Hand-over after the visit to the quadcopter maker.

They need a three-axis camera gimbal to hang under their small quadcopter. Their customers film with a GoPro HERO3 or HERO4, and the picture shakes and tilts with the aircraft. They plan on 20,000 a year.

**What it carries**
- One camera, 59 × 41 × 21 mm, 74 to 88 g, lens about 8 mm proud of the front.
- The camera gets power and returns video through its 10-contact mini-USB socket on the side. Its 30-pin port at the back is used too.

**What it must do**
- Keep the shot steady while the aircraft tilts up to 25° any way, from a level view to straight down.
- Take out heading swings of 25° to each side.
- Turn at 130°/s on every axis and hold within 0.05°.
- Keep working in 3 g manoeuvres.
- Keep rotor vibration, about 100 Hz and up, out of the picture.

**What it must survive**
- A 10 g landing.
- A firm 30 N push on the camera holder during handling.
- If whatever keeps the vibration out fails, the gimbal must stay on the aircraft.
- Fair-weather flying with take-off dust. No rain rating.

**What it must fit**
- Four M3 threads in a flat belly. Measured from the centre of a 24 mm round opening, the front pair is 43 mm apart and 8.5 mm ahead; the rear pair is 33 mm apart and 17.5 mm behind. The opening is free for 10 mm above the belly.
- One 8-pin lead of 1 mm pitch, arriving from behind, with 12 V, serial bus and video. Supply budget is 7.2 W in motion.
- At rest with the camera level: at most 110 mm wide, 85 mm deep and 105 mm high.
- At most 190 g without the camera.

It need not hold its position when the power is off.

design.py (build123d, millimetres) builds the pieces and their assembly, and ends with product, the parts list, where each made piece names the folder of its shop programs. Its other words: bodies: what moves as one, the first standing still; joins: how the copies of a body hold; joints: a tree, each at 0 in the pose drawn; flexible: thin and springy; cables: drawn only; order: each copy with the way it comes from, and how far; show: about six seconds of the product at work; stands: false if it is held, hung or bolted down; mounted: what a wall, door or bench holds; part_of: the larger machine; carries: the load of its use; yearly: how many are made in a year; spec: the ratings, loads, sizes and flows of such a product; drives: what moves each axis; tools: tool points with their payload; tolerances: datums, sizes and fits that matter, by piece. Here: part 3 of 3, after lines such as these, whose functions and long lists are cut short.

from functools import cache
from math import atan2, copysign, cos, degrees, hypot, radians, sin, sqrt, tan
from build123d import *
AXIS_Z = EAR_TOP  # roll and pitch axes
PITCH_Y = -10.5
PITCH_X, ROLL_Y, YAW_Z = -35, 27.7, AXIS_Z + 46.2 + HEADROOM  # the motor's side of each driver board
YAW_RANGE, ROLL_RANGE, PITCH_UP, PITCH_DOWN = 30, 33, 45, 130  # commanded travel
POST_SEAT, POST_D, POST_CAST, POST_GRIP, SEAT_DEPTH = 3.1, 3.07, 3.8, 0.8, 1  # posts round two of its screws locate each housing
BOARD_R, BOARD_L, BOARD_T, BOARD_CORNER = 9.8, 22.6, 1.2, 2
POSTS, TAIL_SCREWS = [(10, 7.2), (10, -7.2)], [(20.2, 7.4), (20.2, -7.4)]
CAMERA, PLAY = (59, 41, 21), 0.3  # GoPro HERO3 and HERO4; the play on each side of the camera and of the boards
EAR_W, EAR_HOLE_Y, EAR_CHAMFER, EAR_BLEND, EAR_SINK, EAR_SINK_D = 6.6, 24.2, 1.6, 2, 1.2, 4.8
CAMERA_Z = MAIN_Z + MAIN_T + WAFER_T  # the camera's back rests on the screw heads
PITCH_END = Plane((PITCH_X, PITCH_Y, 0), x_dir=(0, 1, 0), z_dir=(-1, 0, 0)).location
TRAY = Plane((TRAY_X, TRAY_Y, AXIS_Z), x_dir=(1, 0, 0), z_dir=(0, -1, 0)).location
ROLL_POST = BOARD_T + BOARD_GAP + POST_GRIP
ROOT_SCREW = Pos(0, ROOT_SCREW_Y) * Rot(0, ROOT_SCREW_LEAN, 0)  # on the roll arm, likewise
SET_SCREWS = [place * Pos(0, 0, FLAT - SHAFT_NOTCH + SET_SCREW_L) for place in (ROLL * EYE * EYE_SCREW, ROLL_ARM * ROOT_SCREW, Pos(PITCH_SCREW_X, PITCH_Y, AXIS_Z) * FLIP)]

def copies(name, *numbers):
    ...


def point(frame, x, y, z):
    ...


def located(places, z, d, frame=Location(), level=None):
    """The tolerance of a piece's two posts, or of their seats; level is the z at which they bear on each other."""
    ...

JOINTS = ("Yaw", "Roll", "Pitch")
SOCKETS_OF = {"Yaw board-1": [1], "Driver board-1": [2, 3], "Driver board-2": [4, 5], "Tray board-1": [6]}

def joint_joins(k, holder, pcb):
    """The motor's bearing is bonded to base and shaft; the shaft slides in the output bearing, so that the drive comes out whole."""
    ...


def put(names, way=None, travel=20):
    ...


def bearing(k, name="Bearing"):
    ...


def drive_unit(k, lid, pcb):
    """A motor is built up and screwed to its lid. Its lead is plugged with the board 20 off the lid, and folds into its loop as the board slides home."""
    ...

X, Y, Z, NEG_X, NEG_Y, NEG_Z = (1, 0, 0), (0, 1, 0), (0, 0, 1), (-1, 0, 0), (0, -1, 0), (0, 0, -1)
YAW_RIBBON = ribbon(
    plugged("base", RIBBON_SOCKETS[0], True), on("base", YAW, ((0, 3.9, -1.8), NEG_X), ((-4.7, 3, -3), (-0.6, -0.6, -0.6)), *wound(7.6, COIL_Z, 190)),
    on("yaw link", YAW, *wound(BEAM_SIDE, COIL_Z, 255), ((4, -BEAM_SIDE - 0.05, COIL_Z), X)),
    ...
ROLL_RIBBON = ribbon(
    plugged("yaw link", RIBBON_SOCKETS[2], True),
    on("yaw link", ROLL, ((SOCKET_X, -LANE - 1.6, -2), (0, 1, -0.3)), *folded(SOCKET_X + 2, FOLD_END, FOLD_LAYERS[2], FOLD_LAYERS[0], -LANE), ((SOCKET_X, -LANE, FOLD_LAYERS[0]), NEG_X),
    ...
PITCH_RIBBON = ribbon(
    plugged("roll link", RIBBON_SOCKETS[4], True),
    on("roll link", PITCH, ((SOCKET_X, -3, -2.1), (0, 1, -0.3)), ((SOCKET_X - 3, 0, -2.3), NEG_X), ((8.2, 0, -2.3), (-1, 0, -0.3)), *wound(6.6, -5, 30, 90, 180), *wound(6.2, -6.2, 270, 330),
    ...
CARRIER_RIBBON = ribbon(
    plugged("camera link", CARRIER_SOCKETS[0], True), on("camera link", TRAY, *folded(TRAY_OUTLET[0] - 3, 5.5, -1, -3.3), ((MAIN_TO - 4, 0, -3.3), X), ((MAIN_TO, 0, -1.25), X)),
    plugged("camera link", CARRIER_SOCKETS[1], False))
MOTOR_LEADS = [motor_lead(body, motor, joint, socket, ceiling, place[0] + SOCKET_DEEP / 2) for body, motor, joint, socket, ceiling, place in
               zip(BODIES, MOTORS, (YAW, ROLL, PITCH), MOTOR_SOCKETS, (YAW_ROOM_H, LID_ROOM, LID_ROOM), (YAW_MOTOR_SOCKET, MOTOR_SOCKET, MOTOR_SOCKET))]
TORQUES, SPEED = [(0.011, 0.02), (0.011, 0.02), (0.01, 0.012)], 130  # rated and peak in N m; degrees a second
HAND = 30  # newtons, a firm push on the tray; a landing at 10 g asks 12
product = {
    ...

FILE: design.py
    "joins": [
        *[[name, plate, "snap"] for name in copies("Damping ball", 1, 2, 3, 4) for plate in ("Upper plate-1", "Lower plate-1")],  # the lips are pulled through
        *[[f"Locking washer-{k}", f"Anti-drop pin-{k}", "snap"] for k in (1, 2)], ["Locking washer-1", "Damping ball-1", "press"], ["Locking washer-2", "Damping ball-3", "press"],
        *joint_joins(1, "Yaw cover-1", "Yaw board-1"), *joint_joins(2, "Yaw arm-1", "Driver board-1"), *joint_joins(3, "Roll arm-1", "Driver board-2"),
        ["Neck sleeve-1", "Yaw arm-1", "press"], ["Ribbon sleeve-1", "Yaw arm-1", "press"], ["Ribbon sleeve-2", "Roll arm-1", "press"], ["Bracket pad-1", "Bracket-1", "glue"],
        *[[name, pcb, "solder"] for pcb, numbers in SOCKETS_OF.items() for name in copies("Ribbon socket", *numbers)], ["Aircraft socket-1", "Yaw board-1", "solder"],
        ["Carrier socket-1", "Tray board-1", "solder"], *[[name, "Carrier board-1", "solder"] for name in ("Carrier socket-2", "Camera connector-1", "Video socket-1")],
        ["Video ribbon-1", "Plug board-1", "solder"], ["USB plug-1", "Plug board-1", "solder"],
        ["Video ribbon-1", "Video socket-1", "press"],  # the socket's flip-lock presses on the ribbon, which slides in freely
    ],
    # Unpowered, the joints hang limp between their stops.
    "joints": [
        {"name": "yaw", "type": "hinge", "on": "base", "moves": "yaw link", "at": [0, 0, YAW_Z], "axis": [0, 0, 1], "range": [-YAW_RANGE, YAW_RANGE]},
        {"name": "roll", "type": "hinge", "on": "yaw link", "moves": "roll link", "at": [0, ROLL_Y, AXIS_Z], "axis": [0, 1, 0], "range": [-ROLL_RANGE, ROLL_RANGE]},
        {"name": "pitch", "type": "hinge", "on": "roll link", "moves": "camera link", "at": [PITCH_X, PITCH_Y, AXIS_Z], "axis": [-1, 0, 0], "range": [-PITCH_DOWN, PITCH_UP]},
    ],
    "drives": [{"joint": joint.lower(), "by": [f"Stator core-{k}", f"Magnet ring-{k}"], "rated": rated, "peak": peak, "speed": SPEED}
               for k, (joint, (rated, peak)) in enumerate(zip(JOINTS, TORQUES), 1)],
    "tools": [{"on": "Tray-1", "at": point(TRAY, 0, 0, CAMERA_Z + CAMERA[2] / 2), "payload_kg": 0.088}],
    # Rails: 12 V from the aircraft's 8-pin lead, 0.6 A in motion and 1.6 A with all drives at their peak, through a 2 A fuse on the yaw board, and through a second,
    # fast one of 1 A on along two ways of each joint's ribbon (0.5 A in motion, rated 1 A); 3.3 V, 20 mA from a regulator on each of the four processor boards; 5 V, 0.4 A for
    # the camera from the step-down converter on the tray board, by the carrier's ribbon and the video ribbon. There is no brake, fan or stop button: the aircraft cuts the 12 V.
    # Each motor (0.87 A a phase at its peak) hangs by its own lead on the DRV8311 of its joint's board; each angle sensor is soldered to that board and read by its processor.
    # The gyroscope sits on the tray board. The joints' ribbons also carry the serial bus between the processors, and the camera's video back to the aircraft.
    "cables": [YAW_RIBBON, ROLL_RIBBON, PITCH_RIBBON, CARRIER_RIBBON, *MOTOR_LEADS],
    # The gimbal grows from the roll arm, so that each ribbon is plugged while its socket is still open. The camera goes in before the bracket and has no step
    "order": [
        *drive_unit(1, "Yaw housing-1", "Yaw board-1"), *drive_unit(2, "Roll cover-1", "Driver board-1"), *drive_unit(3, "Pitch housing-1", "Driver board-2"),
        # The roll and pitch ribbons are laid in the bare arm and plugged with the pitch drive 20 off its flange; their other ends hang out of root and barrel
        {"group": "roll arm", "steps": [put("Roll arm-1"), put(bearing(3, "Output bearing"), X), put("Ribbon sleeve-2", NEG_X), put("@drive 3", NEG_X, 30),
                                        put(copies("Housing screw", 5, 6, 7, 8), X)]},
        # The yaw ribbon goes down the neck and the roll ribbon through the pocket's floor. Both are plugged with the roll drive 20 off the rim; its shaft then enters bearing and hub
        {"group": "arms", "steps": [put("Yaw arm-1"), put(bearing(2, "Output bearing"), NEG_Y), put("Ribbon sleeve-1", Y), put("Neck sleeve-1", Z), put("@roll arm", NEG_Y),
                                    put("@drive 2", Y, 30), put(copies("Housing screw", 1, 2, 3, 4), Y), put("Set screw-2", Plane(ROOT_SCREW).z_dir)]},
        {"group": "yaw cover", "steps": [put("Yaw cover-1"), put(bearing(1, "Output bearing"), Z)]},
        {"group": "carrier", "steps": [put("Carrier board-1"), put(["Camera connector-1", "Carrier socket-2"], NEG_Y), put("Video socket-1", Y)]},
        {"group": "tray board", "steps": [put("Tray board-1"), put(["Ribbon socket-6", "Carrier socket-1"], Y)]},
        {"group": "video plug", "steps": [put("Plug board-1"), put("USB plug-1", NEG_X), put("Video ribbon-1", X)]},
        {"group": "bracket", "steps": [put("Bracket-1"), put("Bracket pad-1", Y, 30)]},
        {"group": "gimbal", "steps": [
            # The yaw ribbon is plugged through the plate's window before the arm goes on the shaft
            put("Lower plate-1"), put("@drive 1", Z, 30), put(copies("Plate screw", 1, 2), NEG_Z),
            put("@arms", NEG_Z), put("@yaw cover", NEG_Z), put(copies("Cover screw", 1, 2, 3), NEG_Z), put("Set screw-1", Plane(SET_SCREWS[0]).z_dir),
            # The pitch ribbon's ready-formed coil is laid in the barrel's open mouth and its end led through the cheek of the bare tray
            put("Tray-1", X), put("Set screw-3", NEG_Z),
            # The pitch and carrier ribbons are plugged with the tray board lifted; the carrier's socket is latched from the front, before its cover goes on
            put("@tray board", NEG_Y), put(copies("Board screw", 1, 2, 3, 4), NEG_Y), put("@carrier", NEG_Y), put("Connector cover-1", NEG_Y), put(copies("Connector screw", 1, 2), NEG_Y)]},
        # The upper plate, with balls and pins in it, is screwed to the aircraft while its four holes are still open from below; then the gimbal is hung on the balls
        put("Upper plate-1"), put(copies("Damping ball", 1, 2, 3, 4), NEG_Z), put(copies("Anti-drop pin", 1, 2), Z, 30),
        put("@gimbal", NEG_Z, 30), put(copies("Locking washer", 1, 2), NEG_Z),
        put("@bracket", NEG_Y, 30), put(copies("Bracket screw", 1, 2), Y), put("@video plug", X),
    ],
    "show": [
        {"move": {"pitch": -90}, "seconds": 1.2}, {"move": {"pitch": 20, "yaw": 25}, "seconds": 1.3}, {"move": {"pitch": 0, "yaw": -25, "roll": 25}, "seconds": 1.3},
        {"move": {"pitch": -30, "yaw": 0, "roll": -25}, "seconds": 1.2}, {"move": {"pitch": 0, "roll": 0}, "seconds": 1},
    ],
    "tolerances": {
        "Roll cover": located(POSTS, -BOARD_T, POST_D, level=-ROLL_POST), "Yaw arm": located(POSTS, POST_GRIP / 2 - ROLL_POST, POST_SEAT, level=-ROLL_POST),
        "Pitch housing": located(POSTS, -BOARD_T, POST_D), "Roll arm": located(POSTS, -BOARD_T - POST_GRIP, POST_SEAT, PITCH_END),
    },
    "stands": False,
    "mounted": ["Upper plate-1"],
    "part_of": "quadcopter",
    "carries": [{"on": ["Tray-1"], "newtons": 2.6}],  # the camera at three times its weight
    "spec": {"size": [98, 75, 93], "grams": 171, "volts": 12, "watts": 7.2,
             "loads": [{"on": "Tray-1", "newtons": HAND, "way": way, "at": point(TRAY, 0, -EAR_HOLE_Y, 0)} for way in (X, Y, NEG_Z)]},
}
